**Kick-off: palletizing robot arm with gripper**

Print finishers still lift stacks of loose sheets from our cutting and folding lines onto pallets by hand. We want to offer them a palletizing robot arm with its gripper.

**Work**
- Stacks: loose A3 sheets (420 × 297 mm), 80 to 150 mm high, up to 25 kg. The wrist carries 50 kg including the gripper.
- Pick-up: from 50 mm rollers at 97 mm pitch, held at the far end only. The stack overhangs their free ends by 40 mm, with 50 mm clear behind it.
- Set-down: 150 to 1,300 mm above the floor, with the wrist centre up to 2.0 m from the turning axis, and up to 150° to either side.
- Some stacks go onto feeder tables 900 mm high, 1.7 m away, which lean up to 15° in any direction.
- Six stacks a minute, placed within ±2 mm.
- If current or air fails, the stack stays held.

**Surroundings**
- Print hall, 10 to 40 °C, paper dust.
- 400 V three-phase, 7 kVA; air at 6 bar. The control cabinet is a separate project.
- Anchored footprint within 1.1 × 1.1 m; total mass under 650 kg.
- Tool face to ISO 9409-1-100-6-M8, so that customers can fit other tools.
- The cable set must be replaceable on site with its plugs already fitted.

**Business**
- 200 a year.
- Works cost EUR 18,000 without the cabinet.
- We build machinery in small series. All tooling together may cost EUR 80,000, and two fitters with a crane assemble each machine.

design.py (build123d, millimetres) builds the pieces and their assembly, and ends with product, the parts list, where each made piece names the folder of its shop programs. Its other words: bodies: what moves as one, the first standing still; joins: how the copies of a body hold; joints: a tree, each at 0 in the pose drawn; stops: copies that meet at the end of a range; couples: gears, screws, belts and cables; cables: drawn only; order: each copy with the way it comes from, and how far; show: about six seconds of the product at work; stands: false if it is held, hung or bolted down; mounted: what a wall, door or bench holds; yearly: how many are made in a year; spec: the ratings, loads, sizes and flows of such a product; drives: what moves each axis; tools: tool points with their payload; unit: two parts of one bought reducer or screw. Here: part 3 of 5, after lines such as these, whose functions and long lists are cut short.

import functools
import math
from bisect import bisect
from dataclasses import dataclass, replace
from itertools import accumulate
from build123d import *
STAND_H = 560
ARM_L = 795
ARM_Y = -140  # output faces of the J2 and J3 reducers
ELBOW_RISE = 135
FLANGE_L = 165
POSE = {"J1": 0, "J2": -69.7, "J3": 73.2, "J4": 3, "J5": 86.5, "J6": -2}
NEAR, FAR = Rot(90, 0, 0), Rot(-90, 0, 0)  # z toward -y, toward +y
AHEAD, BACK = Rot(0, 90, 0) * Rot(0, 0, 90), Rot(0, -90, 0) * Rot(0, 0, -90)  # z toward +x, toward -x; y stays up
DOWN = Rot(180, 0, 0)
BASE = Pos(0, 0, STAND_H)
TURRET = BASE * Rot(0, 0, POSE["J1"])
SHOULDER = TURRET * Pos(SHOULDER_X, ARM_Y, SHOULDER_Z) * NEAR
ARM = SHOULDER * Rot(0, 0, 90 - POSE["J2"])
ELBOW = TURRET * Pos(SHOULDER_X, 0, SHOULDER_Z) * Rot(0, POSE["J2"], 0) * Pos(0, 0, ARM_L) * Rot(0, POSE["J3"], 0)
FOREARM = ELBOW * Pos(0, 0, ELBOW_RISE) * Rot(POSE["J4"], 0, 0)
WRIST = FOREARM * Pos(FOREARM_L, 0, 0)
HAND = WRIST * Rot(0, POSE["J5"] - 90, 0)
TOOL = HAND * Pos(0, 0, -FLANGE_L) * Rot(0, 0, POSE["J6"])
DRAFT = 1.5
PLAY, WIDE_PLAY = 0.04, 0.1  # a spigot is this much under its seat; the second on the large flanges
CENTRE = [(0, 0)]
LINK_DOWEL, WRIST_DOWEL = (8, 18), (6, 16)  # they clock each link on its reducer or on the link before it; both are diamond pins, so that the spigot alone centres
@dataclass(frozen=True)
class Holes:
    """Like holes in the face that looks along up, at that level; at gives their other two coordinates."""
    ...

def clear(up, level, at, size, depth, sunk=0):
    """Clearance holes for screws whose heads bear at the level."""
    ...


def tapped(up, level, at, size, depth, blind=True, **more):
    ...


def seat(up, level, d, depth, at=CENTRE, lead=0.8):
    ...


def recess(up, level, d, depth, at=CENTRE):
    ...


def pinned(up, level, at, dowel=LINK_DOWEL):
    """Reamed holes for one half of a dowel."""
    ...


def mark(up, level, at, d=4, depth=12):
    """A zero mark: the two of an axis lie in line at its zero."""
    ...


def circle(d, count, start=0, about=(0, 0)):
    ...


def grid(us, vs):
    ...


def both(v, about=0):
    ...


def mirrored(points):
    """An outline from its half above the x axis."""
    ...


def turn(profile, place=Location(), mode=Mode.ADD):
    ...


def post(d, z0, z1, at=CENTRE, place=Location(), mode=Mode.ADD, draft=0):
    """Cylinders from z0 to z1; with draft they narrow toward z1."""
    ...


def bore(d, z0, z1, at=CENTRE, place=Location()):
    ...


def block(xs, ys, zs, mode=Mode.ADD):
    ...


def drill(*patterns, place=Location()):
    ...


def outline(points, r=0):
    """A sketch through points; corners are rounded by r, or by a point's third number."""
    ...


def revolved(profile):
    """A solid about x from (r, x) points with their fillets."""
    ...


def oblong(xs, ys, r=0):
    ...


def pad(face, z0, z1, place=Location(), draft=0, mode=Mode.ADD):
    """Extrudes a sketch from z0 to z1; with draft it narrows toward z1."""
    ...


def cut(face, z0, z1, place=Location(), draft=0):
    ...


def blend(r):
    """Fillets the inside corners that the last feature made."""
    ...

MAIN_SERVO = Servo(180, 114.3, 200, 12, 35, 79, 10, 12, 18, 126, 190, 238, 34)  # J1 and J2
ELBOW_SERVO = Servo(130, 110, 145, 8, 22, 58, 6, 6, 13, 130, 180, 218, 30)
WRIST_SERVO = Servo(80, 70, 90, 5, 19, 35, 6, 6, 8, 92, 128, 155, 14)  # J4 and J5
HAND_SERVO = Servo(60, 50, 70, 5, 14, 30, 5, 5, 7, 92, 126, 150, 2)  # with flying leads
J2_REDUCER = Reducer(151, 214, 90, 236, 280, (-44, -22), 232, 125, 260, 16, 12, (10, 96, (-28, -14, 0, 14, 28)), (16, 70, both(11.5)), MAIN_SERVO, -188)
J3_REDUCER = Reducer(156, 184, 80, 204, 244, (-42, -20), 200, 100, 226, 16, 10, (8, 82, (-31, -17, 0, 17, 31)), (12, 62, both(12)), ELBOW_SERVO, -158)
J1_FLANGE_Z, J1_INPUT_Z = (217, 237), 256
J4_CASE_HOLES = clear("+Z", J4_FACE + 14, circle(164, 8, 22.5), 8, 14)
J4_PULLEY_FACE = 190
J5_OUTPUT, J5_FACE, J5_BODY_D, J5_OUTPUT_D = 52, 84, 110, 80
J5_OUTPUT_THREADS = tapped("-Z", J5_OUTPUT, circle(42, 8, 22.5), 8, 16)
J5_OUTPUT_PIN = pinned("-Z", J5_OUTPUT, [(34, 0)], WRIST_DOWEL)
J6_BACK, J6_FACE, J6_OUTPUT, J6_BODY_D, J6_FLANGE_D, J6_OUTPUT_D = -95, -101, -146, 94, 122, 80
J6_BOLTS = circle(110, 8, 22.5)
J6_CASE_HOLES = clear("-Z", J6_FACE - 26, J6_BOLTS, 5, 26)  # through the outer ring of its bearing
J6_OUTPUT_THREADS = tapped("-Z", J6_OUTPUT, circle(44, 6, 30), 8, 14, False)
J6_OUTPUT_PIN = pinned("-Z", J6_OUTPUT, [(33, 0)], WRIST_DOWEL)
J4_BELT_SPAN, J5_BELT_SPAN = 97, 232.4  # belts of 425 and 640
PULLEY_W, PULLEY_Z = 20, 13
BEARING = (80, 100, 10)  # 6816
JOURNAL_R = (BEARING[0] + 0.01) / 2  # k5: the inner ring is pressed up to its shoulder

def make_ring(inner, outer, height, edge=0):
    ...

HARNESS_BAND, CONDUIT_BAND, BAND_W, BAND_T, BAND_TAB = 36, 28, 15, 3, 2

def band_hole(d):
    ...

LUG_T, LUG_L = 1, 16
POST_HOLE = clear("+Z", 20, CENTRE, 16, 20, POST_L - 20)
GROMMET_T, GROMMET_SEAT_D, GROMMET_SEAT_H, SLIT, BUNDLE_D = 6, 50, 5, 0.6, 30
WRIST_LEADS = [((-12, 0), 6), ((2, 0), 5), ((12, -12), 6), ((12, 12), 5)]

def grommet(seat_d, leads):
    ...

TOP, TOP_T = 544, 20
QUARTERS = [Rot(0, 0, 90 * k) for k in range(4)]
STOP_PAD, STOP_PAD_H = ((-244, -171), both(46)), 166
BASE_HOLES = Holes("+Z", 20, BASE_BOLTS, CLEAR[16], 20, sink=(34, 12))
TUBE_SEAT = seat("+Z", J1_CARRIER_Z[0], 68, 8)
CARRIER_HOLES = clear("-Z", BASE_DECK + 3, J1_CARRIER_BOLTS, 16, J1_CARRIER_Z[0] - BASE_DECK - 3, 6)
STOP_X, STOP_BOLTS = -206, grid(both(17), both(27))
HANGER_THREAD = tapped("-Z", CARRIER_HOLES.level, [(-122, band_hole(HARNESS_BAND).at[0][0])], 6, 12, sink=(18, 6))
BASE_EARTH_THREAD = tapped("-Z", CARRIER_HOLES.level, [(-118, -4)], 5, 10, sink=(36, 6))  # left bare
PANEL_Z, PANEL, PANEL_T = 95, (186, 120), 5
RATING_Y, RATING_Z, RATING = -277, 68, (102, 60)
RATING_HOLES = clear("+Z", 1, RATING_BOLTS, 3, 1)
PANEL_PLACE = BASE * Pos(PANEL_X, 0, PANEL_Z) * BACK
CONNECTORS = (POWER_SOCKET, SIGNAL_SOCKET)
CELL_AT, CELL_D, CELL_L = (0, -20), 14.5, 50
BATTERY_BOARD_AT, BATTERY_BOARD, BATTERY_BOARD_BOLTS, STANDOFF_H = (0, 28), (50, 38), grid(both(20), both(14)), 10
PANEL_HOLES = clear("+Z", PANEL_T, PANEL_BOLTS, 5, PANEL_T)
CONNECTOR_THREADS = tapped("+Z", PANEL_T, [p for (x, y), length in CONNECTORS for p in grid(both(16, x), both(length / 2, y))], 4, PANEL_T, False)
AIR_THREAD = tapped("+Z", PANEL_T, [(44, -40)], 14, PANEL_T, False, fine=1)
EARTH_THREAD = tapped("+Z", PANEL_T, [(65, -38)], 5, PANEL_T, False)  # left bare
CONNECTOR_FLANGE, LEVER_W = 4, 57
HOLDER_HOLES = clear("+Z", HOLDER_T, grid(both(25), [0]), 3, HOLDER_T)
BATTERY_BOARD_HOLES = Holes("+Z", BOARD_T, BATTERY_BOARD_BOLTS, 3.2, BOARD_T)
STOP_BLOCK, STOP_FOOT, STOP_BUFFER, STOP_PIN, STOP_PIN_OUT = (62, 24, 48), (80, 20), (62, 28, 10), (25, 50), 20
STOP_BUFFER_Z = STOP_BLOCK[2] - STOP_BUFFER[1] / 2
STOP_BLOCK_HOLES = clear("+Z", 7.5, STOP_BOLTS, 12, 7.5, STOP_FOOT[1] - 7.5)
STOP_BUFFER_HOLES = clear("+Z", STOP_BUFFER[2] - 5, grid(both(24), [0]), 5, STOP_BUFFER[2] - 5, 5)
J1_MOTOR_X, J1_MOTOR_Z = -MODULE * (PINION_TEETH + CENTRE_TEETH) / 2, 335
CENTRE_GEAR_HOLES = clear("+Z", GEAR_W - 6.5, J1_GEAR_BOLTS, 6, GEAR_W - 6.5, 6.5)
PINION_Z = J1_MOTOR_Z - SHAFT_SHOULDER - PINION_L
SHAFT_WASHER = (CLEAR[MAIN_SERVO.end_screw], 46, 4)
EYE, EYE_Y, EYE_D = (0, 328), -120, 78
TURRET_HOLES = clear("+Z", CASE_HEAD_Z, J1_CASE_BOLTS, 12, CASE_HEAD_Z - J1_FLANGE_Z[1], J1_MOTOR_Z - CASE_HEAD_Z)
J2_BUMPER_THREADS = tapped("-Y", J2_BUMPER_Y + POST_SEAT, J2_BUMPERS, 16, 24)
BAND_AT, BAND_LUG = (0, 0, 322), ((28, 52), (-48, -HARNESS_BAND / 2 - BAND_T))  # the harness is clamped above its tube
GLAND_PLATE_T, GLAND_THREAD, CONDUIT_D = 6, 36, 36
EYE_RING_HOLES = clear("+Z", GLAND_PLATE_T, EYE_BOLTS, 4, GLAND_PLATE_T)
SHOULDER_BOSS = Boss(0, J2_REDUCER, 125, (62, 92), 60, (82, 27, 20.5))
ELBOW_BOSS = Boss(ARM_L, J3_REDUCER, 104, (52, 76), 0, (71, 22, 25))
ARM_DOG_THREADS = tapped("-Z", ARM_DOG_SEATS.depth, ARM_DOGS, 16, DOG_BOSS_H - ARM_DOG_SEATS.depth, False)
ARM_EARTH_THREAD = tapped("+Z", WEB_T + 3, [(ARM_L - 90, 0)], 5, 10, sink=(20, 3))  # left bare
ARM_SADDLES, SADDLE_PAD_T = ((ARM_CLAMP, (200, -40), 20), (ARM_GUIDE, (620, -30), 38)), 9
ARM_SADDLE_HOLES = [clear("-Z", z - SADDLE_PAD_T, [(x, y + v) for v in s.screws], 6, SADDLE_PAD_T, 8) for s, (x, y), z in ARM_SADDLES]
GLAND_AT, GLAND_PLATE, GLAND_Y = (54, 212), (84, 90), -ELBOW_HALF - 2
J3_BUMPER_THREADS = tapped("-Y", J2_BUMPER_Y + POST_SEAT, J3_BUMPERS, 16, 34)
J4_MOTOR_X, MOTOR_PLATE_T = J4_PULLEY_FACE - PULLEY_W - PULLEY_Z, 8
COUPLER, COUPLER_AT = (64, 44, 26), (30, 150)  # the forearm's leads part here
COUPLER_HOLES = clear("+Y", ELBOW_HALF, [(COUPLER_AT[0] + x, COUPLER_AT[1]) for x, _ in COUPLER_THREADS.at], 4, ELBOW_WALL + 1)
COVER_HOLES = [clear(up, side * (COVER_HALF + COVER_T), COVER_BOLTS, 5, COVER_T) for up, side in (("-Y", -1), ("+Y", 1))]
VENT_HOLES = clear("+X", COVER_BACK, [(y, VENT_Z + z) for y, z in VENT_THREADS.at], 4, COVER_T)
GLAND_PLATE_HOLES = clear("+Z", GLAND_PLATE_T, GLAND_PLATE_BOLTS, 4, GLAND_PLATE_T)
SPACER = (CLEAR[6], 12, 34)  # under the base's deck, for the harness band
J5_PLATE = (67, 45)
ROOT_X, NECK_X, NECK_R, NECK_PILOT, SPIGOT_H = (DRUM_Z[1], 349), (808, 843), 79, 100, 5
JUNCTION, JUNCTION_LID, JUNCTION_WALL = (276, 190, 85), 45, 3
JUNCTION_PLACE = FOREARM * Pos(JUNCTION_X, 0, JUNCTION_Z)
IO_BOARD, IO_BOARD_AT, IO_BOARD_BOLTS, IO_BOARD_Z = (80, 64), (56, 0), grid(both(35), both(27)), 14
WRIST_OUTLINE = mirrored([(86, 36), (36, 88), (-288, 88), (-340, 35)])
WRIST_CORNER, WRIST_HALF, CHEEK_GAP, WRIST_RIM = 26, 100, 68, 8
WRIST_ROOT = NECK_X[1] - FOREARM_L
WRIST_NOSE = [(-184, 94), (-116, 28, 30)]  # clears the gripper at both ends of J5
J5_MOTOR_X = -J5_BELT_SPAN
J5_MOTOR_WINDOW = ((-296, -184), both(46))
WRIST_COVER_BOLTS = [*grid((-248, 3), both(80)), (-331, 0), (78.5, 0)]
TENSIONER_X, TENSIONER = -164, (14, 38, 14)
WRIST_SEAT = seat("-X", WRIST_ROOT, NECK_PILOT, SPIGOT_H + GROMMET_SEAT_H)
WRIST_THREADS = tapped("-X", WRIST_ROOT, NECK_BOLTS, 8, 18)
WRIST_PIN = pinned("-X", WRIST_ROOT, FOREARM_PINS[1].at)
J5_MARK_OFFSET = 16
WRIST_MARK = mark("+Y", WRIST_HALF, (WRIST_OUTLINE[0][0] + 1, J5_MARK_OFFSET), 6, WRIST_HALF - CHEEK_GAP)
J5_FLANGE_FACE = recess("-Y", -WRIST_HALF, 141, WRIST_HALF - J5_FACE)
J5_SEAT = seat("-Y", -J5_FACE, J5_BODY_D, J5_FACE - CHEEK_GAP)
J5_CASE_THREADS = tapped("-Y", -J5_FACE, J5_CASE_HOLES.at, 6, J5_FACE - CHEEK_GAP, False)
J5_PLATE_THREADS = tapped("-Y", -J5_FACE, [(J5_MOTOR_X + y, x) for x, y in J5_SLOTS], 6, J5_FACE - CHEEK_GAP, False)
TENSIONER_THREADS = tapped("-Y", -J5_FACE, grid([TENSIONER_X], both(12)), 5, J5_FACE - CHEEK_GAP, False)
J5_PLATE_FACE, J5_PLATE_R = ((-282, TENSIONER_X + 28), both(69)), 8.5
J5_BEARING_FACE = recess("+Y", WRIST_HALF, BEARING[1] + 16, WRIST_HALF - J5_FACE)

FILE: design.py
J5_BEARING_SEAT = seat("+Y", J5_FACE, BEARING[1], J5_FACE - CHEEK_GAP)  # H7, bored in line with the reducer's seat
J6_PLUG, J6_PLUG_X = (56, 44, 18), -110  # the J6 motor's flying leads come out through the trunnion and are plugged in here
J6_PLUG_HOLES = clear("+Z", J6_PLUG[2], grid([0], both(17)), 4, J6_PLUG[2])
J6_PLUG_THREADS = tapped("+Y", J5_FACE + 2, [(J6_PLUG_X, z) for _, z in J6_PLUG_HOLES.at], 4, 10)
WRIST_COVER_THREADS = [tapped(up, side * WRIST_HALF, WRIST_COVER_BOLTS, 5, 12) for up, side in (("-Y", -1), ("+Y", 1))]


def wrist_outline(grow=0):
    return Face(outline(WRIST_OUTLINE, WRIST_CORNER).outer_wire().offset_2d(grow)) if grow else outline(WRIST_OUTLINE, WRIST_CORNER)


@functools.cache
def wrist_body():
    with BuildPart() as wrist:
        for side in (1, -1):
            pad(wrist_outline(2), 0, side * WRIST_HALF, NEAR, 1.1)
        post(2 * NECK_R, WRIST_ROOT, WRIST_ROOT + 62, place=AHEAD)
        for place in (NEAR, FAR):  # rooms for the belt and the cables
            with BuildPart(mode=Mode.SUBTRACT):
                pad(wrist_outline(-WRIST_RIM), WRIST_HALF + 1, J5_FACE + 2, place, 3)
                post(20, J5_FACE, WRIST_HALF + 2, WRIST_COVER_BOLTS, place, Mode.SUBTRACT, 3)
    return wrist.part


@functools.cache
def wrist_rooms():
    """The room of the J5 motor, and the gap between the cheeks."""
    with BuildPart() as motor:
        pad(outline(mirrored([(-127, 23), (-187, 80), (-283, 80), (-308, 52)]), 12), -CHEEK_GAP, CHEEK_GAP, NEAR)
        pad(oblong(*J5_MOTOR_WINDOW, 10), -WRIST_HALF - 4, WRIST_HALF + 4, NEAR)
        post(84, WRIST_ROOT - 10, -290, place=AHEAD)
    with BuildPart() as gap:
        nose = [(110, 94, 0), (*WRIST_NOSE[0], 0), WRIST_NOSE[1]]
        pad(outline([*nose, *((x, -z, r) for x, z, r in reversed(nose))]), -CHEEK_GAP, CHEEK_GAP, NEAR)
    return motor.part, gap.part


def make_wrist_body():
    with BuildPart() as wrist:
        add(wrist_body())
        add(wrist_rooms(), mode=Mode.SUBTRACT)
        cut(oblong(*J5_PLATE_FACE, J5_PLATE_R), J5_FACE, WRIST_HALF, NEAR)
        drill(WRIST_SEAT, WRIST_THREADS, J5_FLANGE_FACE, J5_SEAT, J5_CASE_THREADS, J5_PLATE_THREADS, TENSIONER_THREADS)
        drill(J5_BEARING_FACE, J5_BEARING_SEAT, J6_PLUG_THREADS, WRIST_PIN, WRIST_MARK, *WRIST_COVER_THREADS)
    return wrist.part


def make_j6_connector():
    with BuildPart() as connector:
        pad(oblong(both(J6_PLUG[0] / 2), both(J6_PLUG[1] / 2), 3), 0, J6_PLUG[2])
        drill(J6_PLUG_HOLES)
    return connector.part


def make_wrist_grommet():
    return grommet(NECK_PILOT, WRIST_LEADS)


WRIST_COVER_H, WRIST_COVER_SKIRT, WRIST_COVER_WALL = 26, 13, 4.5
WRIST_COVER_HOLES = clear("+Z", 12, WRIST_COVER_BOLTS, 5, 12, WRIST_COVER_H - 12)


@functools.cache
def wrist_cover_body():
    with BuildPart() as cover:
        pad(wrist_outline(), 0, WRIST_COVER_H, draft=2)
        chamfer(cover.edges().group_by(Axis.Z)[-1], WRIST_COVER_H - WRIST_COVER_SKIRT)
        fillet(cover.edges().group_by(Axis.Z)[-1], 12)
    return cover.part


@functools.cache
def wrist_cover_room(low=0):
    with BuildPart() as room:
        pad(wrist_outline(-WRIST_COVER_WALL - 1.5), low, WRIST_COVER_H - WRIST_COVER_WALL, draft=2)
        chamfer(room.edges().group_by(Axis.Z)[-1], WRIST_COVER_H - WRIST_COVER_SKIRT - 2)
        post(19, WRIST_COVER_H, low, WRIST_COVER_BOLTS, mode=Mode.SUBTRACT, draft=2)
    return room.part


def make_wrist_cover():
    with BuildPart() as cover:
        add(wrist_cover_body())
        add(wrist_cover_room(), mode=Mode.SUBTRACT)
        drill(WRIST_COVER_HOLES)
    return cover.part


# Belt tensioner and far trunnion of J5
TENSIONER_HOLES = clear("+Z", TENSIONER[2], grid([0], both(12)), 5, TENSIONER[2])
TENSIONER_THREAD = tapped("+X", TENSIONER[0] / 2, [(0, TENSIONER[2] / 2)], 6, TENSIONER[0], False)
HUB_Y, HUB_D, HUB_WAY, TRUNNION_BORE, TRUNNION_COLLAR_D = 55, 92, 58, 44, 85
TRUNNION_END, TRUNNION_PILOT = J5_FACE + 5, (HUB_WAY - 0.4) / 2  # the pilot is loose: the trunnion finds its place in the bearing before its screws are tightened
TRUNNION = [(TRUNNION_BORE / 2 + 1.5, HUB_Y - 4), (TRUNNION_PILOT - 0.8, HUB_Y - 4), (TRUNNION_PILOT, HUB_Y - 3.2), (TRUNNION_PILOT, HUB_Y), (JOURNAL_R - 0.8, HUB_Y), (JOURNAL_R, HUB_Y + 0.8), (JOURNAL_R, J5_FACE), (TRUNNION_COLLAR_D / 2, J5_FACE), (TRUNNION_COLLAR_D / 2, TRUNNION_END),
            (TRUNNION_BORE / 2 + 1.5, TRUNNION_END), (TRUNNION_BORE / 2, TRUNNION_END - 1.5), (TRUNNION_BORE / 2, HUB_Y - 2.5)]
TRUNNION_HOLES = clear("+Z", TRUNNION_END, circle(69, 6), 5, TRUNNION_END - HUB_Y)
TRUNNION_SPACER = (BEARING[0] + 0.2, TRUNNION_COLLAR_D, J5_FACE - BEARING[2] - HUB_Y - 0.2)  # between hub and inner ring, it keeps the bearing at the collar


def make_tensioner():
    with BuildPart() as tensioner:
        block(both(TENSIONER[0] / 2), both(TENSIONER[1] / 2), (0, TENSIONER[2]))
        drill(TENSIONER_HOLES, TENSIONER_THREAD)
    return tensioner.part


def make_j5_trunnion():
    with BuildPart() as trunnion:
        turn(TRUNNION)
        drill(TRUNNION_HOLES)
    return trunnion.part


def make_trunnion_spacer():
    return make_ring(*TRUNNION_SPACER)


# ---------------------------------------------------------------- J6 housing: origin on J5, the tool toward -z
SLEEVE_D, HAND_R, HAND_TOP, HAND_ROOM_D, HAND_ROOM_TOP = 130, 50, 72, 83, 63
HAND_OUTPUT_SEAT = seat("-Y", -HUB_Y, J5_OUTPUT_D, HUB_Y - J5_OUTPUT, lead=0.5)
HAND_SPOT = recess("+Y", 0, HUB_WAY - 0.4, 43)
HAND_HOLES = clear("+Y", -HAND_SPOT.depth, J5_OUTPUT_THREADS.at, 8, J5_OUTPUT - HAND_SPOT.depth)
HAND_HUB_SEAT = seat("+Y", HUB_Y, HUB_WAY, 28, lead=0.5)
HAND_HUB_THREADS = tapped("+Y", HUB_Y, TRUNNION_HOLES.at, 5, 12.5)

HAND_SEAT = seat("-Z", J6_FACE, J6_BODY_D, J6_BACK - J6_FACE + HAND_SERVO.plate + 3)  # bored on past the corners of the motor's flange
HAND_THREADS = tapped("-Z", J6_FACE, J6_BOLTS, 5, 13)
HAND_PIN = pinned("-Y", -J5_OUTPUT, J5_OUTPUT_PIN.at, WRIST_DOWEL)
HAND_MARK = mark("-Z", J6_FACE, (J5_MARK_OFFSET, SLEEVE_D / 2 - 1), 6)


@functools.cache
def hand_body():
    with BuildPart() as hand:
        add(revolved([(SLEEVE_D / 2, J6_FACE), (SLEEVE_D / 2, J6_FACE + 16, 4), (HAND_R, J6_FACE + 30, 12), (HAND_R, HAND_TOP - 4, 14), (8, HAND_TOP)]).moved(Rot(0, -90, 0)))
        for place in (NEAR, FAR):
            post(HUB_D + 3, 0, HUB_Y, place=place, draft=DRAFT)
            blend(4)
    return hand.part


@functools.cache
def hand_room():
    with BuildPart() as room:
        post(HAND_ROOM_D, J6_FACE - 10, HAND_ROOM_TOP)
        fillet(room.edges().sort_by(Axis.Z)[-1], 8)
        post(HUB_WAY - 6, 0, HUB_Y + 10, place=FAR)
    return room.part


def make_j6_housing():
    with BuildPart() as hand:
        add(hand_body())
        add(hand_room(), mode=Mode.SUBTRACT)
        drill(HAND_OUTPUT_SEAT, HAND_SPOT, HAND_HOLES, HAND_HUB_SEAT, HAND_HUB_THREADS, HAND_SEAT, HAND_THREADS, HAND_PIN, HAND_MARK)
    return hand.part


SLEEVE_Z, SLEEVE_WEB, SLEEVE_SKIRT = (2 - FLANGE_L, J6_FACE - 0.5), J6_OUTPUT + 5, 126  # its skirt covers the tool flange
SLEEVE = [(SLEEVE_SKIRT / 2, SLEEVE_Z[0]), (SLEEVE_D / 2 - 0.5, SLEEVE_Z[0]), (SLEEVE_D / 2, SLEEVE_Z[0] + 0.5), (SLEEVE_D / 2, SLEEVE_Z[1]), (J6_FLANGE_D / 2 + 0.2, SLEEVE_Z[1]), (J6_FLANGE_D / 2 + 0.2, J6_CASE_HOLES.level),
          (J6_BODY_D / 2 + 1, J6_CASE_HOLES.level), (J6_BODY_D / 2 + 1, SLEEVE_WEB), (SLEEVE_SKIRT / 2, SLEEVE_WEB)]
SLEEVE_HOLES = clear("-Z", J6_CASE_HOLES.level - 8, J6_BOLTS, 5, 8, J6_CASE_HOLES.level - 8 - SLEEVE_WEB)
SLEEVE_MARK = mark("-Z", SLEEVE_Z[0], (0, SLEEVE_D / 2 - 1), depth=6)

# Tool flange to ISO 9409-1-100-6-M8; its face is z = 0
FLANGE_D, FLANGE_T, FLANGE_PILOT, FLANGE_PILOT_H = 125, FLANGE_L + J6_OUTPUT + 3, 63, 6
FLANGE = [(FLANGE_PILOT / 2 + 0.8, 0), (FLANGE_D / 2 - 1, 0), (FLANGE_D / 2, 1), (FLANGE_D / 2, FLANGE_T), (J6_OUTPUT_D / 2 + 0.5, FLANGE_T), (J6_OUTPUT_D / 2, FLANGE_T - 0.5), (J6_OUTPUT_D / 2, FLANGE_T - 3), (10, FLANGE_T - 3), (10, FLANGE_PILOT_H), (FLANGE_PILOT / 2, FLANGE_PILOT_H), (FLANGE_PILOT / 2, 0.8)]
FLANGE_BOLTS, FLANGE_DOWEL = circle(100, 6, 30), [(50, 0)]
FLANGE_HOLES = clear("-Z", FLANGE_PILOT_H + 7.5, J6_OUTPUT_THREADS.at, 8, FLANGE_T - 3 - FLANGE_PILOT_H - 7.5, 7.5)
FLANGE_THREADS = tapped("-Z", 0, FLANGE_BOLTS, 8, FLANGE_T, False)
FLANGE_DOWEL_HOLE = Holes("-Z", 0, FLANGE_DOWEL, 8, 10, "ream", True)
FLANGE_PIN = pinned("+Z", FLANGE_T - 3, J6_OUTPUT_PIN.at, WRIST_DOWEL)
FLANGE_MARK = mark("-Z", 0, (0, FLANGE_D / 2), depth=8)


def make_j6_sleeve():
    with BuildPart() as sleeve:
        turn(SLEEVE)
        drill(SLEEVE_HOLES, SLEEVE_MARK)
    return sleeve.part


def make_tool_flange():
    with BuildPart() as flange:
        turn(FLANGE)
        drill(FLANGE_HOLES, FLANGE_THREADS, FLANGE_DOWEL_HOLE, FLANGE_PIN, FLANGE_MARK)
    return flange.part


# ---------------------------------------------------------------- Gripper: origin on the tool flange; upright plates are drawn in (x, z) and stand on their z = 0
ADAPTER, ADAPTER_T, COUPLING_T = (146, 128), 20, 34
STRAP_X, STRAP_Z, STRAP_W, STRAP_T = both(48), (-10, -36), 28, 8
FRAME_X, FRAME_TOP, DECK_Z, FRAME_IN, FRAME_T = (-75, 90), -ADAPTER_T - COUPLING_T, -346, 115, 10
FRAME_OUT, RAIL_W, RAIL_H, RAIL_X, SPAN_T = FRAME_IN + FRAME_T, 20, 24, (-242, 90), 12
RAIL_OUT, RAIL_BOLT_Z = FRAME_OUT + RAIL_W, DECK_Z + 11
TINE_X, TINE, TINE_Y, DECK_T = [-310 + 97 * k for k in range(5)], (16, 30), (-285, 460), 5
DECK_X, DECK_Y, SKIRT_T = (TINE_X[0] - TINE[0] / 2, TINE_X[-1] + 12), (TINE_Y[0], RAIL_OUT + 2), 3
TINE_Z, TINE_BOLTS = DECK_Z - DECK_T, (-240, -FRAME_OUT - RAIL_W / 2, FRAME_OUT + RAIL_W / 2)
COUPLING_BOLTS, COUPLING_DOWELS = grid(both(56), both(34)), [(-62, 0), (62, 14)]  # the second is a diamond pin, off the middle, so that it couples one way only
TOP_BOLTS, FOOT_BOLTS, SPAN_BOLTS, BRACKET_BOLTS = (-42, 11, 65), (-102, -88, 66), (-60, -2, 48), (-226, -201)
SPAN_X = (FRAME_X[0], FRAME_X[1] - 2)
GUSSET_X, GUSSET_T, GUSSET_BOLTS = (-238, -150, 15), 10, (-160, -195)
TAB_X, TAB_Z, TAB_BOLTS, TAB_W, TAB_T = (48, 122), (-80, -217), (56, 78), 16, 3

ADAPTER_HOLES = clear("-Z", 9 - ADAPTER_T, FLANGE_BOLTS, 8, ADAPTER_T - 9, 9)
ADAPTER_DOWEL_HOLE = Holes("+Z", 0, FLANGE_DOWEL, 8, 10, "ream", True)
ADAPTER_PIN_HOLES = Holes("-Z", -ADAPTER_T, COUPLING_DOWELS, 8, 10, "ream", True)
ADAPTER_THREADS = [tapped(up, side * ADAPTER[1] / 2, grid(STRAP_X, [STRAP_Z[0]]), 8, 16) for up, side in (("-Y", -1), ("+Y", 1))]
ADAPTER_SIDE_THREAD = tapped("-X", -ADAPTER[0] / 2, [(-16, STRAP_Z[0])], 6, 12)  # a spare mounting point
ADAPTER_SPIGOT = (FLANGE_PILOT - WIDE_PLAY, 5)  # fits the ISO 9409-1 pilot
COUPLING_PIN_HOLES = Holes("+Z", -ADAPTER_T, COUPLING_DOWELS, 8, 12, "ream", True)
COUPLING_WAY = recess("+Z", -ADAPTER_T, 80, COUPLING_T)
COUPLING_THREADS = [tapped(up, side * ADAPTER[1] / 2, grid(STRAP_X, [STRAP_Z[1]]), 10, 18) for up, side in (("-Y", -1), ("+Y", 1))]
COUPLING_BASE_THREADS = tapped("-Z", FRAME_TOP, COUPLING_BOLTS, 8, 16)
STRAP_HOLES = [clear("+Z", STRAP_T, [(0, z)], size, STRAP_T) for z, size in zip(STRAP_Z, (8, 10))]


def make_gripper_adapter():
    with BuildPart() as adapter:
        pad(oblong(both(ADAPTER[0] / 2), both(ADAPTER[1] / 2), 4), -ADAPTER_T, 0)
        post(ADAPTER_SPIGOT[0], 0, ADAPTER_SPIGOT[1])
        chamfer(adapter.edges().sort_by(Axis.Z)[-1], 0.8)
        drill(ADAPTER_HOLES, ADAPTER_DOWEL_HOLE, ADAPTER_PIN_HOLES, *ADAPTER_THREADS, ADAPTER_SIDE_THREAD)
    return adapter.part


def make_coupling_block():
    with BuildPart() as coupling:
        pad(oblong(both(ADAPTER[0] / 2), both(ADAPTER[1] / 2), 4), FRAME_TOP, -ADAPTER_T)
        drill(COUPLING_PIN_HOLES, COUPLING_WAY, COUPLING_BASE_THREADS, *COUPLING_THREADS)
    return coupling.part


def make_strap():
    with BuildPart() as strap:
        with BuildSketch():
            with Locations((0, sum(STRAP_Z) / 2)):
                SlotCenterToCenter(STRAP_Z[0] - STRAP_Z[1], STRAP_W, rotation=90)
        extrude(amount=STRAP_T)
        drill(*STRAP_HOLES)
    return strap.part


def edge_threads(xs):
    return [tapped(up, side * FRAME_IN, grid(xs, [SPAN_T / 2]), 6, 17) for up, side in (("-Y", -1), ("+Y", 1))]


CYLINDERS, CYLINDER, CYLINDER_BOLTS, CLAMP_STROKE = grid((-30, 48), [80]), (47, 47, 144), grid(both(16.25), both(16.25)), 100  # ISO 21287, 32 bore
CYLINDER_Z = RAIL_BOLT_Z + SPAN_T / 2
TOP_PLATE_HOLES = clear("-Z", 0, COUPLING_BOLTS, 8, SPAN_T)
CYLINDER_PLATE_HOLES = clear("-Z", 6.5, [(x + u, y + v) for x, y in CYLINDERS for u, v in CYLINDER_BOLTS], 6, SPAN_T - 6.5, 6.5)


def make_top_plate():
    with BuildPart() as plate:
        pad(oblong(SPAN_X, both(FRAME_IN), 2), 0, SPAN_T)
        for ys in ((-92, -68), (68, 92)):
            cut(oblong((-55, 68), ys, 8), 0, SPAN_T)
        drill(TOP_PLATE_HOLES, *edge_threads(TOP_BOLTS))
    return plate.part


def make_cylinder_plate():
    with BuildPart() as plate:
        pad(oblong(SPAN_X, both(FRAME_IN), 2), 0, SPAN_T)
        cut(oblong((-55, 68), (-84, -4), 12), 0, SPAN_T)
        for y in both(FRAME_IN + 3):  # clear of the rail screws' tips
            cut(oblong(both(8, FOOT_BOLTS[-1]), both(6, y), 2), 0, SPAN_T)
        drill(CYLINDER_PLATE_HOLES, *edge_threads(SPAN_BOLTS))
    return plate.part


FRAME_OUTLINE = [(FRAME_X[0], FRAME_TOP), (FRAME_X[1], FRAME_TOP), (FRAME_X[1], DECK_Z), (-112, DECK_Z), (-112, -296), (FRAME_X[0], -260)]
WINDOW_X, WINDOW_Z = ((-46, -14), (-2, 20), (31, 71)), ((-146, -100), (-208, -163), (-269, -227))
LOW_WINDOWS = [((-76, -14), (-322, -291)), ((30, 71), (-322, -291))]
FRAME_HOLES = [clear("+Z", FRAME_T, [*grid(TOP_BOLTS, [FRAME_TOP - SPAN_T / 2]), *grid(SPAN_BOLTS, [RAIL_BOLT_Z])], 6, FRAME_T), tapped("+Z", FRAME_T, grid(FOOT_BOLTS, [RAIL_BOLT_Z]), 6, FRAME_T, False)]
TAB_THREADS = tapped("+Z", FRAME_T, grid(TAB_BOLTS, TAB_Z), 4, FRAME_T, False)
FRAME_BAND_THREAD = tapped("+Z", FRAME_T, [(-60, TAB_Z[1])], 6, FRAME_T, False)
TEE, TEE_AT = (20, 32, 18), grid([-57], (-151, -239))  # each shares a valve's port between the two clamp cylinders
TEE_THREADS = tapped("-Z", 0, grid([0], both(8)), 4, 8)
TEE_HOLES = clear("+Z", FRAME_T, [(x, z + v) for x, z in TEE_AT for _, v in TEE_THREADS.at], 4, FRAME_T)
FRAME_TIE_HOLE = Holes("+Z", FRAME_T, [(-36, TAB_Z[1])], 5, FRAME_T)
VALVE_BOLTS, SENSOR_AT = grid([-60], (-130, -156)), (9, -300)
GUIDE_AT, GUIDE_L, GUIDE_BOLTS = (sum(x for x, _ in CYLINDERS) / 2, -270), 200, (10, 70, 130, 190)  # the lower end of the clamp's rail
FAR_FRAME_THREADS = tapped("+Z", FRAME_T, [*VALVE_BOLTS, *grid(SENSOR_AT[:1], both(10, SENSOR_AT[1]))], 4, FRAME_T, False)
GUIDE_THREADS = tapped("+Z", FRAME_T, [(GUIDE_AT[0], GUIDE_AT[1] + z) for z in GUIDE_BOLTS], 5, FRAME_T, False)


def frame(windows, *threads):
    with BuildPart() as plate:
        pad(outline(FRAME_OUTLINE, 2), 0, FRAME_T)
        for window in (*windows, *LOW_WINDOWS):
            cut(oblong(*window, 3), 0, FRAME_T)
        drill(*FRAME_HOLES, *threads)
    return plate.part


def make_near_frame():
    return frame(grid(WINDOW_X, WINDOW_Z), TAB_THREADS, FRAME_BAND_THREAD, TEE_HOLES, FRAME_TIE_HOLE)


def make_far_frame():
    slots = [(both(9.5, x), (-204, -66)) for x, _ in CYLINDERS]  # for the clamp arms
    return frame([*slots, *grid(WINDOW_X[::2], WINDOW_Z[2:])], FAR_FRAME_THREADS, GUIDE_THREADS)


TAB_HOLES = clear("+Z", TAB_T, grid(TAB_BOLTS, [0]), 4, TAB_T)


def make_side_tab():
    with BuildPart() as tab:
        pad(oblong(TAB_X, both(TAB_W / 2), 1.5), 0, TAB_T)
        drill(TAB_HOLES)
    return tab.part


RAIL_HOLES = clear("+Z", RAIL_H - 7, grid(TINE_X[1:], [0]), 6, RAIL_H - 7, 7)
RAIL_SIDE_HOLES = clear("-Y", -RAIL_W / 2, grid((*BRACKET_BOLTS, *FOOT_BOLTS, *SPAN_BOLTS), [RAIL_BOLT_Z - DECK_Z]), 6, RAIL_W)
RAIL_TIE_HOLES = Holes("-Y", -RAIL_W / 2, grid((-138, -129), [RAIL_BOLT_Z - DECK_Z]), 5.5, RAIL_W)


def make_deck_rail():
    with BuildPart() as rail:
        block(RAIL_X, both(RAIL_W / 2), (0, RAIL_H))
        drill(RAIL_HOLES, RAIL_SIDE_HOLES, RAIL_TIE_HOLES)
    return rail.part


PUSHER_X, PUSHER_Y, PUSHER, PUSH_STROKE, CARRIAGE_L, CAP_L = TINE_X[2] + TINE[0] / 2, -283, (28, 26), 310, 80, 30  # on the side of the middle tine
PUSHER_L = PUSH_STROKE + CARRIAGE_L + 2 * CAP_L
PUSHER_HOLES = clear("+Z", PUSHER[1], grid(both(9), (22, PUSHER_L - 22)), 4, PUSHER[1])
PUSHER_THREADS = tapped("+X", TINE[0] / 2, [(PUSHER_Y + y, x - TINE[1] / 2) for x, y in PUSHER_HOLES.at], 4, 10.5)  # in every tine, so that any fits any place
HOSE_SLOT = (both(9, PUSHER_X + PUSHER[1] / 2), (54, 108))
DECK_HOLES = [clear("+Z", DECK_T, grid(TINE_X, TINE_BOLTS), 6, DECK_T), clear("-Z", 0, grid(GUSSET_X, GUSSET_BOLTS), 5, DECK_T)]
TINE_THREADS = tapped("+Z", 0, grid([0], TINE_BOLTS), 6, 15)
TINE_END_THREAD = tapped("-Y", TINE_Y[0], [(0, -7)], 5, 12)
TINE_RAMP, TINE_TIP = 130, 8  # the top falls to a thin tip, and lets the stack down gently
TINE_OUTLINE = [(TINE_Y[0], 0), (TINE_Y[1] - TINE_RAMP, 0, 100), (TINE_Y[1], TINE_TIP - TINE[1], 3), (TINE_Y[1], -TINE[1], 3), (TINE_Y[0], -TINE[1])]
SKIRT_HOLES = clear("+Z", SKIRT_T, grid(TINE_X[1:], [TINE_Z + TINE_END_THREAD.at[0][1]]), 5, SKIRT_T)


def make_deck():
    with BuildPart() as deck:
        pad(oblong(DECK_X, DECK_Y, 2), 0, DECK_T)
        cut(oblong((-50, 60), both(95), 12), 0, DECK_T)
        cut(oblong(*HOSE_SLOT, 6), 0, DECK_T)
        drill(*DECK_HOLES)
    return deck.part


def make_tine():
    with BuildPart() as tine:
        pad(outline(TINE_OUTLINE), -TINE[0] / 2, TINE[0] / 2, AHEAD)
        drill(TINE_THREADS, TINE_END_THREAD, PUSHER_THREADS)
    return tine.part


def make_deck_skirt():
    with BuildPart() as skirt:
        pad(oblong(DECK_X, (TINE_Z - TINE[1] - 2, DECK_Z), 1.5), 0, SKIRT_T)
        drill(SKIRT_HOLES)
    return skirt.part


GUSSET_THREADS = tapped("-Y", 0, grid(GUSSET_BOLTS, [GUSSET_T / 2]), 5, 9)


def make_gusset():
    with BuildPart() as gusset:
        pad(outline([(-RAIL_OUT, 0), (-RAIL_OUT, RAIL_H - 1), (TINE_Y[0] + 2, 4), (TINE_Y[0] + 2, 0)], 1), 0, GUSSET_T)
        drill(GUSSET_THREADS)
    return gusset.part


CYLINDER_BORE, ROD_D, ROD_END, PISTON_Z = 32, 12, CYLINDER[2] + 7, (14, 28)
CYLINDER_THREADS = tapped("-Z", 0, CYLINDER_BOLTS, 6, 14)
ROD_THREAD = tapped("+Z", ROD_END, CENTRE, 8, 14)
CLAMP_ARM_T, CLAMP_ARM_Z, CLAMP_ARM_H, CLAMP_Z = 15, CYLINDER_Z + ROD_END, 10, -268
CLAMP_PLATE, CLAMP_T, CLAMP_PAD_T, CLAMP_BOLTS = ((-200, 76), (176, 400)), 8, 5, (196, 270, 344)
CLAMP_ARM_HOLES = clear("+Y", CLAMP_ARM_Z + CLAMP_ARM_H, [(CYLINDERS[0][1], CLAMP_ARM_T / 2)], 8, CLAMP_ARM_H)
CLAMP_ARM_THREADS = tapped("-Y", CLAMP_Z, grid(CLAMP_BOLTS, [CLAMP_ARM_T / 2]), 5, 12)
CLAMP_PLATE_HOLES = clear("-Z", 5.2, grid([x for x, _ in CYLINDERS], CLAMP_BOLTS), 5, CLAMP_T - 5.2, 5.2)
GUIDE_RAIL, GUIDE_BLOCK, GUIDE_BLOCK_AT = (20, 17.5), (44, 92, 30), 48
YOKE, YOKE_BOLTS = (CYLINDERS[1][0] - CYLINDERS[0][0] - CLAMP_ARM_T, 88, 16), both(36)
GUIDE_HOLES = Holes("+Z", 9, grid([0], GUIDE_BOLTS), 6, 9, sink=(9.5, GUIDE_RAIL[1] - 9))
GUIDE_BLOCK_THREADS = tapped("+Z", GUIDE_BLOCK[2], grid(both(16), both(25)), 5, 7.5)
YOKE_HOLES = clear("+Z", YOKE[2], GUIDE_BLOCK_THREADS.at, 5, YOKE[2])
YOKE_THREADS = [tapped(up, side * YOKE[0] / 2, grid(YOKE_BOLTS, [YOKE[2] / 2]), 8, 15) for up, side in (("-X", -1), ("+X", 1))]
CLAMP_YOKE_HOLES = clear("+Z", CLAMP_ARM_T, [(FRAME_OUT + GUIDE_BLOCK[2] + YOKE[2] / 2, GUIDE_AT[1] + GUIDE_BLOCK_AT + z) for z in YOKE_BOLTS], 8, CLAMP_ARM_T)


def rail_section(grow=0):
    half, top = GUIDE_RAIL[0] / 2 + grow, GUIDE_RAIL[1] + grow
    side = [(half, 0), (half, 6), (half - 2, 8), (half - 2, 11), (half, 13), (half, top)]
    return outline([*side, *((-x, z) for x, z in reversed(side))])


def make_guide_rail():
    with BuildPart() as rail:
        pad(rail_section(), -GUIDE_L, 0, NEAR)
        drill(GUIDE_HOLES)
    return rail.part


def make_guide_block():
    with BuildPart() as carriage:
        block(both(GUIDE_BLOCK[0] / 2), both(GUIDE_BLOCK[1] / 2), (4.6, GUIDE_BLOCK[2]))
        cut(rail_section(0.05), *both(GUIDE_BLOCK[1] / 2), NEAR)
        drill(GUIDE_BLOCK_THREADS)
    return carriage.part


def make_clamp_yoke():
    with BuildPart() as yoke:
        block(both(YOKE[0] / 2), both(YOKE[1] / 2), (0, YOKE[2]))
        drill(YOKE_HOLES, *YOKE_THREADS)
    return yoke.part


def make_clamp_cylinder():
    with BuildPart() as body:
        pad(oblong(both(CYLINDER[0] / 2), both(CYLINDER[1] / 2), 2), 0, CYLINDER[2])
        bore(CYLINDER_BORE + 0.1, PISTON_Z[0], PISTON_Z[1] + CLAMP_STROKE)
        bore(ROD_D + 0.1, PISTON_Z[0], CYLINDER[2])
        drill(CYLINDER_THREADS)
    return body.part


def make_clamp_piston():
    with BuildPart() as piston:
        post(CYLINDER_BORE, *PISTON_Z)
        post(ROD_D, PISTON_Z[1], ROD_END)
        drill(ROD_THREAD)
    return piston.part


def make_clamp_arm():
    top = CLAMP_ARM_Z + CLAMP_ARM_H
    with BuildPart() as arm:
        under = [(70, CLAMP_ARM_Z, 2), (102, CLAMP_ARM_Z, 10), (116, CLAMP_ARM_Z - 24, 6), (152, CLAMP_ARM_Z - 24, 8), (152, CLAMP_Z, 4)]
        pad(outline([*under, (360, CLAMP_Z, 2), (360, CLAMP_Z + 20, 4), (180, top, 20), (70, top, 2)]), 0, CLAMP_ARM_T)
        drill(CLAMP_ARM_HOLES, CLAMP_ARM_THREADS, CLAMP_YOKE_HOLES)
    return arm.part


def make_clamp_plate():
    with BuildPart() as plate:
        pad(oblong(*CLAMP_PLATE, 12), 0, CLAMP_T)
        drill(CLAMP_PLATE_HOLES)
    return plate.part


def make_clamp_pad():
    with BuildPart() as foam:
        pad(oblong(*CLAMP_PLATE, 12), 0, CLAMP_PAD_T)
        bore(12, 0, CLAMP_PAD_T, CLAMP_PLATE_HOLES.at)
    return foam.part


# Pusher: a guided rodless cylinder of 20 bore lies under the deck and pushes at the middle of the stack
CARRIAGE_TOP, PUSH_BAR, PUSH_Y, PUSH_T = PUSHER[1] + 11, (24, 16), DECK_Y[1] + 4, 6
CARRIAGE_THREADS = tapped("+Z", CARRIAGE_TOP, grid([0], both(28, CAP_L + CARRIAGE_L / 2)), 5, 10)
PUSH_BAR_Y = (CAP_L, PUSH_Y - PUSHER_Y)
PUSH_BAR_HOLES = clear("+Z", PUSH_BAR[1], CARRIAGE_THREADS.at, 5, PUSH_BAR[1])
PUSH_BAR_THREADS = tapped("+Y", PUSH_BAR_Y[1], grid(both(6), [PUSH_BAR[1] / 2]), 5, 12)
PUSH_PLATE_HOLES = clear("-Z", 0, [(PUSHER_X + CARRIAGE_TOP + z, TINE_Z - TINE[1] / 2 + x) for x, z in PUSH_BAR_THREADS.at], 5, PUSH_T)
PUSH_TEETH = [(a + b) / 2 for a, b in zip(TINE_X, TINE_X[1:])]  # they reach down between the tines, so that no sheet slips under


def make_pusher_cylinder():
    with BuildPart() as tube:
        block(both(PUSHER[0] / 2), (0, PUSHER_L), (0, PUSHER[1]))
        bore(20.1, -CAP_L, CAP_L - PUSHER_L, [(0, PUSHER[1] / 2)], NEAR)
        block(both(4.05), (CAP_L, PUSHER_L - CAP_L), (PUSHER[1] / 2, PUSHER[1]), Mode.SUBTRACT)
        drill(PUSHER_HOLES)
    return tube.part


def make_pusher_carriage():
    with BuildPart() as carriage:
        post(20, -CAP_L, -CAP_L - CARRIAGE_L, [(0, PUSHER[1] / 2)], NEAR)
        block(both(4), (CAP_L, CAP_L + CARRIAGE_L), (PUSHER[1] / 2, CARRIAGE_TOP))
        block(both(PUSHER[0] / 2), (CAP_L, CAP_L + CARRIAGE_L), (PUSHER[1] + 0.1, CARRIAGE_TOP))
        drill(CARRIAGE_THREADS)
    return carriage.part


def make_push_bar():
    with BuildPart() as bar:
        block(both(PUSH_BAR[0] / 2), PUSH_BAR_Y, (0, PUSH_BAR[1]))
        drill(PUSH_BAR_HOLES, PUSH_BAR_THREADS)
    return bar.part


def make_push_plate():
    with BuildPart() as plate:
        pad(oblong((DECK_X[0] + 6, DECK_X[1] - 6), (DECK_Z - 2, CLAMP_Z - 19), 4), 0, PUSH_T)
        for x in PUSH_TEETH:
            pad(oblong(both(22, x), (TINE_Z - TINE[1] + 2, DECK_Z + 10), 4), 0, PUSH_T)
        block((PUSHER_X, PUSHER_X + PUSHER[1] + 2), (TINE_Z - TINE[1], DECK_Z - 2), (0, PUSH_T), Mode.SUBTRACT)  # clears the cylinder
        bore(14, 0, PUSH_T, [SENSOR_AT])
        drill(PUSH_PLATE_HOLES)
    return plate.part


BRACKET_T, BRACKET_X, CLIP_Z = 8, -282, -166
BRACKET_THREADS = tapped("+Z", BRACKET_T, grid(BRACKET_BOLTS, [RAIL_BOLT_Z]), 6, BRACKET_T, False)
CLIP_THREADS = tapped("+Z", BRACKET_T, grid(both(11, BRACKET_X), [CLIP_Z]), 4, BRACKET_T, False)
SOCKET_THREADS = tapped("+Z", BRACKET_T, grid([BRACKET_X], (-197, -221)), 16, BRACKET_T, False, fine=1.5)  # two spare cable entries
BRACKET_GUIDE_HOLE = clear("+Z", BRACKET_T, [(BRACKET_X + 8, -244)], 6, BRACKET_T)
CLIP_HOLES = clear("+Z", 6, grid(both(11), [0]), 4, 6)
VALVE_HOLES = clear("+Z", 30, grid([0], both(13)), 4, 30)
SENSOR_HOLES = clear("+Z", 20, grid([0], both(10)), 4, 20)


def make_conduit_bracket():
    left, right = both(19, BRACKET_X)
    with BuildPart() as bracket:
        pad(outline([(-236, DECK_Z), (-191, DECK_Z), (-191, -318), (right, -246), (right, CLIP_Z + 14), (left, CLIP_Z + 14), (left, -262), (-280, -282), (-246, -282), (-236, -294)], 4), 0, BRACKET_T)
        drill(BRACKET_THREADS, CLIP_THREADS, SOCKET_THREADS, BRACKET_GUIDE_HOLE)
    return bracket.part


def make_conduit_clip():
    with BuildPart() as clip:
        pad(oblong(both(18), both(9), 3), 0, CLIP_HOLES.level)
        block(both(5), both(9), (CLIP_HOLES.level, 12))
        block(both(3), both(9), (7, 10), Mode.SUBTRACT)
        drill(CLIP_HOLES)
    return clip.part


def make_valve_island():
    with BuildPart() as valves:
        block((-35, 10), both(21), (0, VALVE_HOLES.level))
        for y in both(10.5):
            block((-33, -8), both(9, y), (VALVE_HOLES.level, 52))
        drill(VALVE_HOLES)
    return valves.part


def make_air_distributor():
    with BuildPart() as tee:
        pad(oblong(both(TEE[0] / 2), both(TEE[1] / 2), 2), 0, TEE[2])
        drill(TEE_THREADS)
    return tee.part


def make_load_sensor():
    with BuildPart() as sensor:
        pad(oblong(both(7), both(16), 2), 0, SENSOR_HOLES.level)
        post(9, SENSOR_HOLES.level, SENSOR_HOLES.level + 2)
        drill(SENSOR_HOLES)
    return sensor.part


# ---------------------------------------------------------------- Where the pieces stand
def on(holes, *places, above=0):
    return [place * p for place in places for p in holes.places(above)]


STAND_TOP = Pos(0, 0, STAND_H - TOP_T)
STOP = BASE * Pos(STOP_X, 0, STOP_PAD_H)
TUBE = BASE * Pos(0, 0, TUBE_SEAT.level - TUBE_SEAT.depth)
STOP_BUFFERS = [STOP * half * Pos(0, -STOP_BLOCK[1] / 2, STOP_BUFFER_Z) * NEAR for half in QUARTERS[::2]]
RATING_PLACE = BASE * Pos(0, RATING_Y, RATING_Z) * NEAR
CONNECTOR_PLACES = [PANEL_PLACE * Pos(*p, PANEL_T) for p, _ in CONNECTORS]
AIR_UNION = PANEL_PLACE * Pos(*AIR_THREAD.at[0], PANEL_T)
EARTH_LUGS = [PANEL_PLACE * Pos(*EARTH_THREAD.at[0]) * Rot(0, 180, 0), BASE * Pos(*BASE_EARTH_THREAD.at[0], BASE_EARTH_THREAD.level) * DOWN * Rot(0, 0, 90), ARM * Pos(ARM_EARTH_THREAD.points()[0])]
HANGER = BASE * Pos(*HANGER_THREAD.at[0], HANGER_THREAD.level - SPACER[2])
HARNESS_Z = HANGER_THREAD.level - SPACER[2] - BAND_T - HARNESS_BAND / 2
HARNESS_BANDS = [BASE * Pos(HANGER_THREAD.at[0][0], 0, HARNESS_Z) * AHEAD * DOWN, TURRET * Pos(*BAND_AT)]
HOLDER = PANEL_PLACE * Pos(*CELL_AT) * DOWN
BATTERY_BOARD_PLACE = PANEL_PLACE * Pos(*BATTERY_BOARD_AT, PANEL_T - STANDOFF_H) * DOWN
J1_MOTOR = TURRET * Pos(J1_MOTOR_X, 0, J1_MOTOR_Z) * DOWN
J1_WASHER = TURRET * Pos(J1_MOTOR_X, 0, PINION_Z) * DOWN
CENTRE_GEAR_PLACE = TURRET * Pos(0, 0, J1_INPUT_Z)
EYE_RING = TURRET * Pos(EYE[0], EYE_Y, EYE[1]) * NEAR
EYE_GROMMET = EYE_RING * Pos(0, 0, -(GROMMET_T + GROMMET_SEAT_H) / 2) * Rot(0, 0, 90)
J2_INPUT = SHOULDER * Rot(0, 0, 180)
J2_MOTOR = J2_INPUT * Pos(0, 0, J2_REDUCER.motor_z)
J3_CASE = ELBOW * Pos(0, ARM_Y, 0) * NEAR
J3_CARRIER = ARM * Pos(ARM_L, 0, 0) * Rot(0, 0, ELBOW_BOSS.first - 60)
J3_INPUT = J3_CASE * Rot(0, 0, 90)
J3_MOTOR = J3_INPUT * Pos(0, 0, J3_REDUCER.motor_z)
GLAND_PLATE_PLACE = ELBOW * Pos(GLAND_AT[0], GLAND_Y, GLAND_AT[1]) * NEAR
GLAND_GROMMET = GLAND_PLATE_PLACE * DOWN * Pos(0, 0, (GROMMET_SEAT_H - GROMMET_T) / 2) * Rot(0, 0, -90)
ELBOW_FITTING = GLAND_PLATE_PLACE * Pos(0, 0, GLAND_PLATE_T) * Rot(0, 0, 168)
ARM_SADDLE_PLACES = [ARM * Pos(*at, z) for _, at, z in ARM_SADDLES]
BUMPER_POSTS, DOG_POSTS = [*on(J2_BUMPER_THREADS, TURRET), *on(J3_BUMPER_THREADS, ELBOW)], on(ARM_DOG_THREADS, ARM)
COUPLER_PLACE = ELBOW * Pos(COUPLER_AT[0], COUPLER_HOLES.level - COUPLER_HOLES.depth, COUPLER_AT[1]) * NEAR
J4_CASE = ELBOW * Pos(0, 0, ELBOW_RISE) * AHEAD
J4_PULLEY = J4_CASE * Pos(0, 0, J4_PULLEY_FACE - PULLEY_W)
J4_PLATE = J4_CASE * Pos(0, J4_BELT_SPAN, J4_MOTOR_X)
J4_MOTOR = J4_PLATE * Rot(0, 0, 180)
DRUM_PLACE = FOREARM * AHEAD
LID = JUNCTION_PLACE * Pos(0, 0, JUNCTION[2])
IO_BOARD_PLACE = JUNCTION_PLACE * Pos(*IO_BOARD_AT, IO_BOARD_Z)
WRIST_GROMMET = WRIST * Pos(WRIST_ROOT + SPIGOT_H + (GROMMET_SEAT_H - GROMMET_T) / 2, 0, 0) * AHEAD
J5_CASE = WRIST * NEAR
J5_PULLEY = J5_CASE * Pos(0, 0, J5_FACE + PULLEY_Z)
J5_PLATE_PLACE = J5_CASE * Pos(J5_MOTOR_X, 0, J5_FACE) * Rot(0, 0, 90)
J5_MOTOR = J5_PLATE_PLACE * Rot(0, 0, 90)
TENSIONER_PLACE = J5_CASE * Pos(TENSIONER_X, 0, J5_FACE)
JACK_L = 40
JACK = TENSIONER_PLACE * Pos(J5_MOTOR_X + J5_PLATE[1] + JACK_L - TENSIONER_X, 0, TENSIONER[2] / 2) * AHEAD
WRIST_COVERS = [WRIST * side * Pos(0, 0, WRIST_HALF) for side in (NEAR, FAR)]
J5_BEARING = WRIST * FAR * Pos(0, 0, J5_FACE - BEARING[2])
J6_PLUG_PLACE = WRIST * Pos(J6_PLUG_X, J6_PLUG_THREADS.level, 0) * FAR
J6_INPUT = HAND * Rot(0, 0, 90)
J6_MOTOR = J6_INPUT * Pos(0, 0, J6_BACK) * DOWN

J6_OUTPUT_PLACE = HAND * Rot(0, 0, POSE["J6"])
STRAPS = [TOOL * half * Pos(x, -ADAPTER[1] / 2, 0) * NEAR for half in QUARTERS[::2] for x in STRAP_X]
TOP_PLATE = TOOL * Pos(0, 0, FRAME_TOP - SPAN_T)
CYLINDER_PLATE = TOOL * Pos(0, 0, CYLINDER_Z - SPAN_T)
NEAR_FRAME, FAR_FRAME = TOOL * Pos(0, -FRAME_IN, 0) * NEAR, TOOL * Pos(0, FRAME_OUT, 0) * NEAR
RAILS = [TOOL * Pos(0, y, DECK_Z) for y in TINE_BOLTS[1:]]
DECK = TOOL * Pos(0, 0, TINE_Z)
SKIRT = TOOL * Pos(0, TINE_Y[0], 0) * NEAR
TABS = [NEAR_FRAME * Pos(0, z, FRAME_T) for z in TAB_Z]
CYLINDER_PLACES = [TOOL * Pos(*p, CYLINDER_Z) for p in CYLINDERS]
CLAMP_ARMS = [TOOL * Pos(x - CLAMP_ARM_T / 2, 0, 0) * AHEAD for x, _ in CYLINDERS]
CLAMP_PLATE_PLACE = TOOL * Pos(0, 0, CLAMP_Z - CLAMP_T)
GUIDE = FAR_FRAME * Pos(*GUIDE_AT) * Rot(0, 180, 0)
GUIDE_BLOCK_PLACE = GUIDE * Pos(0, GUIDE_BLOCK_AT, 0)
YOKE_PLACE = GUIDE_BLOCK_PLACE * Pos(0, 0, GUIDE_BLOCK[2])
PUSHER_PLACE = TOOL * Pos(PUSHER_X, PUSHER_Y, TINE_Z - TINE[1] / 2) * Rot(0, 90, 0)
PUSH_BAR_PLACE = PUSHER_PLACE * Pos(0, 0, CARRIAGE_TOP)
PUSH_PLATE = TOOL * Pos(0, PUSH_Y + PUSH_T, 0) * NEAR
BRACKET = TOOL * Pos(0, BRACKET_T - FRAME_OUT, 0) * NEAR
CLIP = BRACKET * Pos(BRACKET_X, CLIP_Z, BRACKET_T)
VALVES = FAR_FRAME * Pos(VALVE_BOLTS[0][0], VALVE_BOLTS[0][1] - 13, FRAME_T)
SENSOR = FAR_FRAME * Pos(*SENSOR_AT) * DOWN
BAND_OFFSET = Pos(-band_hole(CONDUIT_BAND).at[0][0], CONDUIT_BAND / 2 + BAND_T, 0)
CONDUIT_BAND_PLACE = NEAR_FRAME * Pos(*FRAME_BAND_THREAD.at[0], FRAME_T) * NEAR * BAND_OFFSET
GRIPPER_GUIDE_PLACE = BRACKET * Pos(*BRACKET_GUIDE_HOLE.at[0]) * DOWN * Rot(0, 0, 90)
TEES = [NEAR_FRAME * Pos(*at) * DOWN for at in TEE_AT]


def kidney_screws(boss, screws):
    return on(boss.plate_holes(screws), *(ARM * p for p in boss.plates))


def rail_screws(xs, sides):
    return [p for side in sides for p in on(clear("-Y" if side < 0 else "+Y", side * RAIL_OUT, grid(xs, [RAIL_BOLT_Z]), 6, RAIL_W), TOOL)]


def set_screw(pulley):
    return [pulley * Pos(WRIST_SERVO.key_top + 8, 0, PULLEY_W / 2) * AHEAD]


# name: standard, size, length, the body that carries it, places. Cap screws are of class 12.9, the others 10.9; those in metal get thread locker, but for the earth screws
SCREWS = {
    "Base bolt": ("ISO4017", 16, 40, "base", on(BASE_HOLES, BASE, above=3)),
    "J1 carrier screw": ("ISO4762", 16, 45, "base", on(CARRIER_HOLES, BASE)),
    "Stop block screw": ("ISO4762", 12, 30, "base", on(STOP_BLOCK_HOLES, STOP)),
    "Stop buffer screw": ("ISO4762", 5, 12, "base", on(STOP_BUFFER_HOLES, *STOP_BUFFERS)),
    "Rating plate screw": ("ISO7380", 3, 6, "base", on(RATING_HOLES, RATING_PLACE)),
    "Panel screw": ("ISO4762", 5, 12, "base", on(PANEL_HOLES, PANEL_PLACE)),
    "Connector screw": ("ISO4762", 4, 8, "base", on(CONNECTOR_THREADS, PANEL_PLACE, above=CONNECTOR_FLANGE)),
    "Holder screw": ("ISO4762", 3, 6, "base", on(HOLDER_HOLES, HOLDER)),
    "Battery board screw": ("ISO4762", 3, 6, "base", on(BATTERY_BOARD_HOLES, BATTERY_BOARD_PLACE)),
    "Earth screw": ("ISO4762", 5, 6, "base", [p * Pos(0, 0, LUG_T) for p in EARTH_LUGS[:2]]),
    "Hanger screw": ("ISO4762", 6, 45, "base", on(band_hole(HARNESS_BAND), HARNESS_BANDS[0])),
    "Centre gear screw": ("ISO4762", 6, 25, "J1 centre", on(CENTRE_GEAR_HOLES, CENTRE_GEAR_PLACE)),
    "Pinion screw": ("ISO4017", 12, 25, "J1 rotor", [J1_WASHER * Pos(0, 0, SHAFT_WASHER[2])]),
    "J1 case screw": ("ISO4762", 12, 35, "turret", on(TURRET_HOLES, TURRET)),
    "J1 motor screw": ("ISO4762", 12, 35, "turret", on(MAIN_SERVO.holes, J1_MOTOR)),
    "J2 stop screw": ("ISO4762", 16, 40, "turret", on(POST_HOLE, *BUMPER_POSTS[:2])),
    "Band screw": ("ISO4762", 6, 12, "turret", on(band_hole(HARNESS_BAND), HARNESS_BANDS[1])),
    "Eye ring screw": ("ISO7380", 4, 12, "turret", on(EYE_RING_HOLES, EYE_RING)),
    "J2 case screw": ("ISO4762", 12, 40, "turret", on(J2_REDUCER.holes, SHOULDER)),
    "J2 motor screw": ("ISO4762", 12, 35, "turret", on(MAIN_SERVO.holes, J2_MOTOR)),
    "J2 input screw": ("ISO4762", 12, 65, "J2 rotor", on(J2_REDUCER.input_hole, J2_INPUT)),
    "J2 outer screw": ("ISO4762", 10, 45, "lower arm", kidney_screws(SHOULDER_BOSS, J2_REDUCER.small)),
    "J2 inner screw": ("ISO4762", 16, 50, "lower arm", kidney_screws(SHOULDER_BOSS, J2_REDUCER.large)),
    "J3 outer screw": ("ISO4762", 8, 40, "lower arm", kidney_screws(ELBOW_BOSS, J3_REDUCER.small)),
    "J3 inner screw": ("ISO4762", 12, 45, "lower arm", kidney_screws(ELBOW_BOSS, J3_REDUCER.large)),
    "Arm stop screw": ("ISO4762", 16, 45, "lower arm", on(POST_HOLE, *DOG_POSTS)),
    "Saddle screw": ("ISO4762", 6, 16, "lower arm", [p for holes in ARM_SADDLE_HOLES for p in on(holes, ARM)]),
    "Arm earth screw": ("ISO4762", 5, 8, "lower arm", [EARTH_LUGS[2] * Pos(0, 0, LUG_T)]),
    "J3 case screw": ("ISO4762", 10, 40, "elbow", on(J3_REDUCER.holes, J3_CASE)),
    "J3 motor screw": ("ISO4762", 8, 30, "elbow", on(ELBOW_SERVO.holes, J3_MOTOR)),
    "J3 stop screw": ("ISO4762", 16, 50, "elbow", on(POST_HOLE, *BUMPER_POSTS[2:])),
    "J3 input screw": ("ISO4762", 6, 60, "J3 rotor", on(J3_REDUCER.input_hole, J3_INPUT)),
    "Gland plate screw": ("ISO7380", 4, 16, "elbow", on(GLAND_PLATE_HOLES, GLAND_PLATE_PLACE)),
    "Elbow cover screw": ("ISO7380", 5, 10, "elbow", [p for holes in COVER_HOLES for p in on(holes, ELBOW)]),
    "Vent screw": ("ISO7380", 4, 10, "elbow", on(VENT_HOLES, ELBOW)),
    "J4 case screw": ("ISO4762", 8, 30, "elbow", on(J4_CASE_HOLES, J4_CASE)),
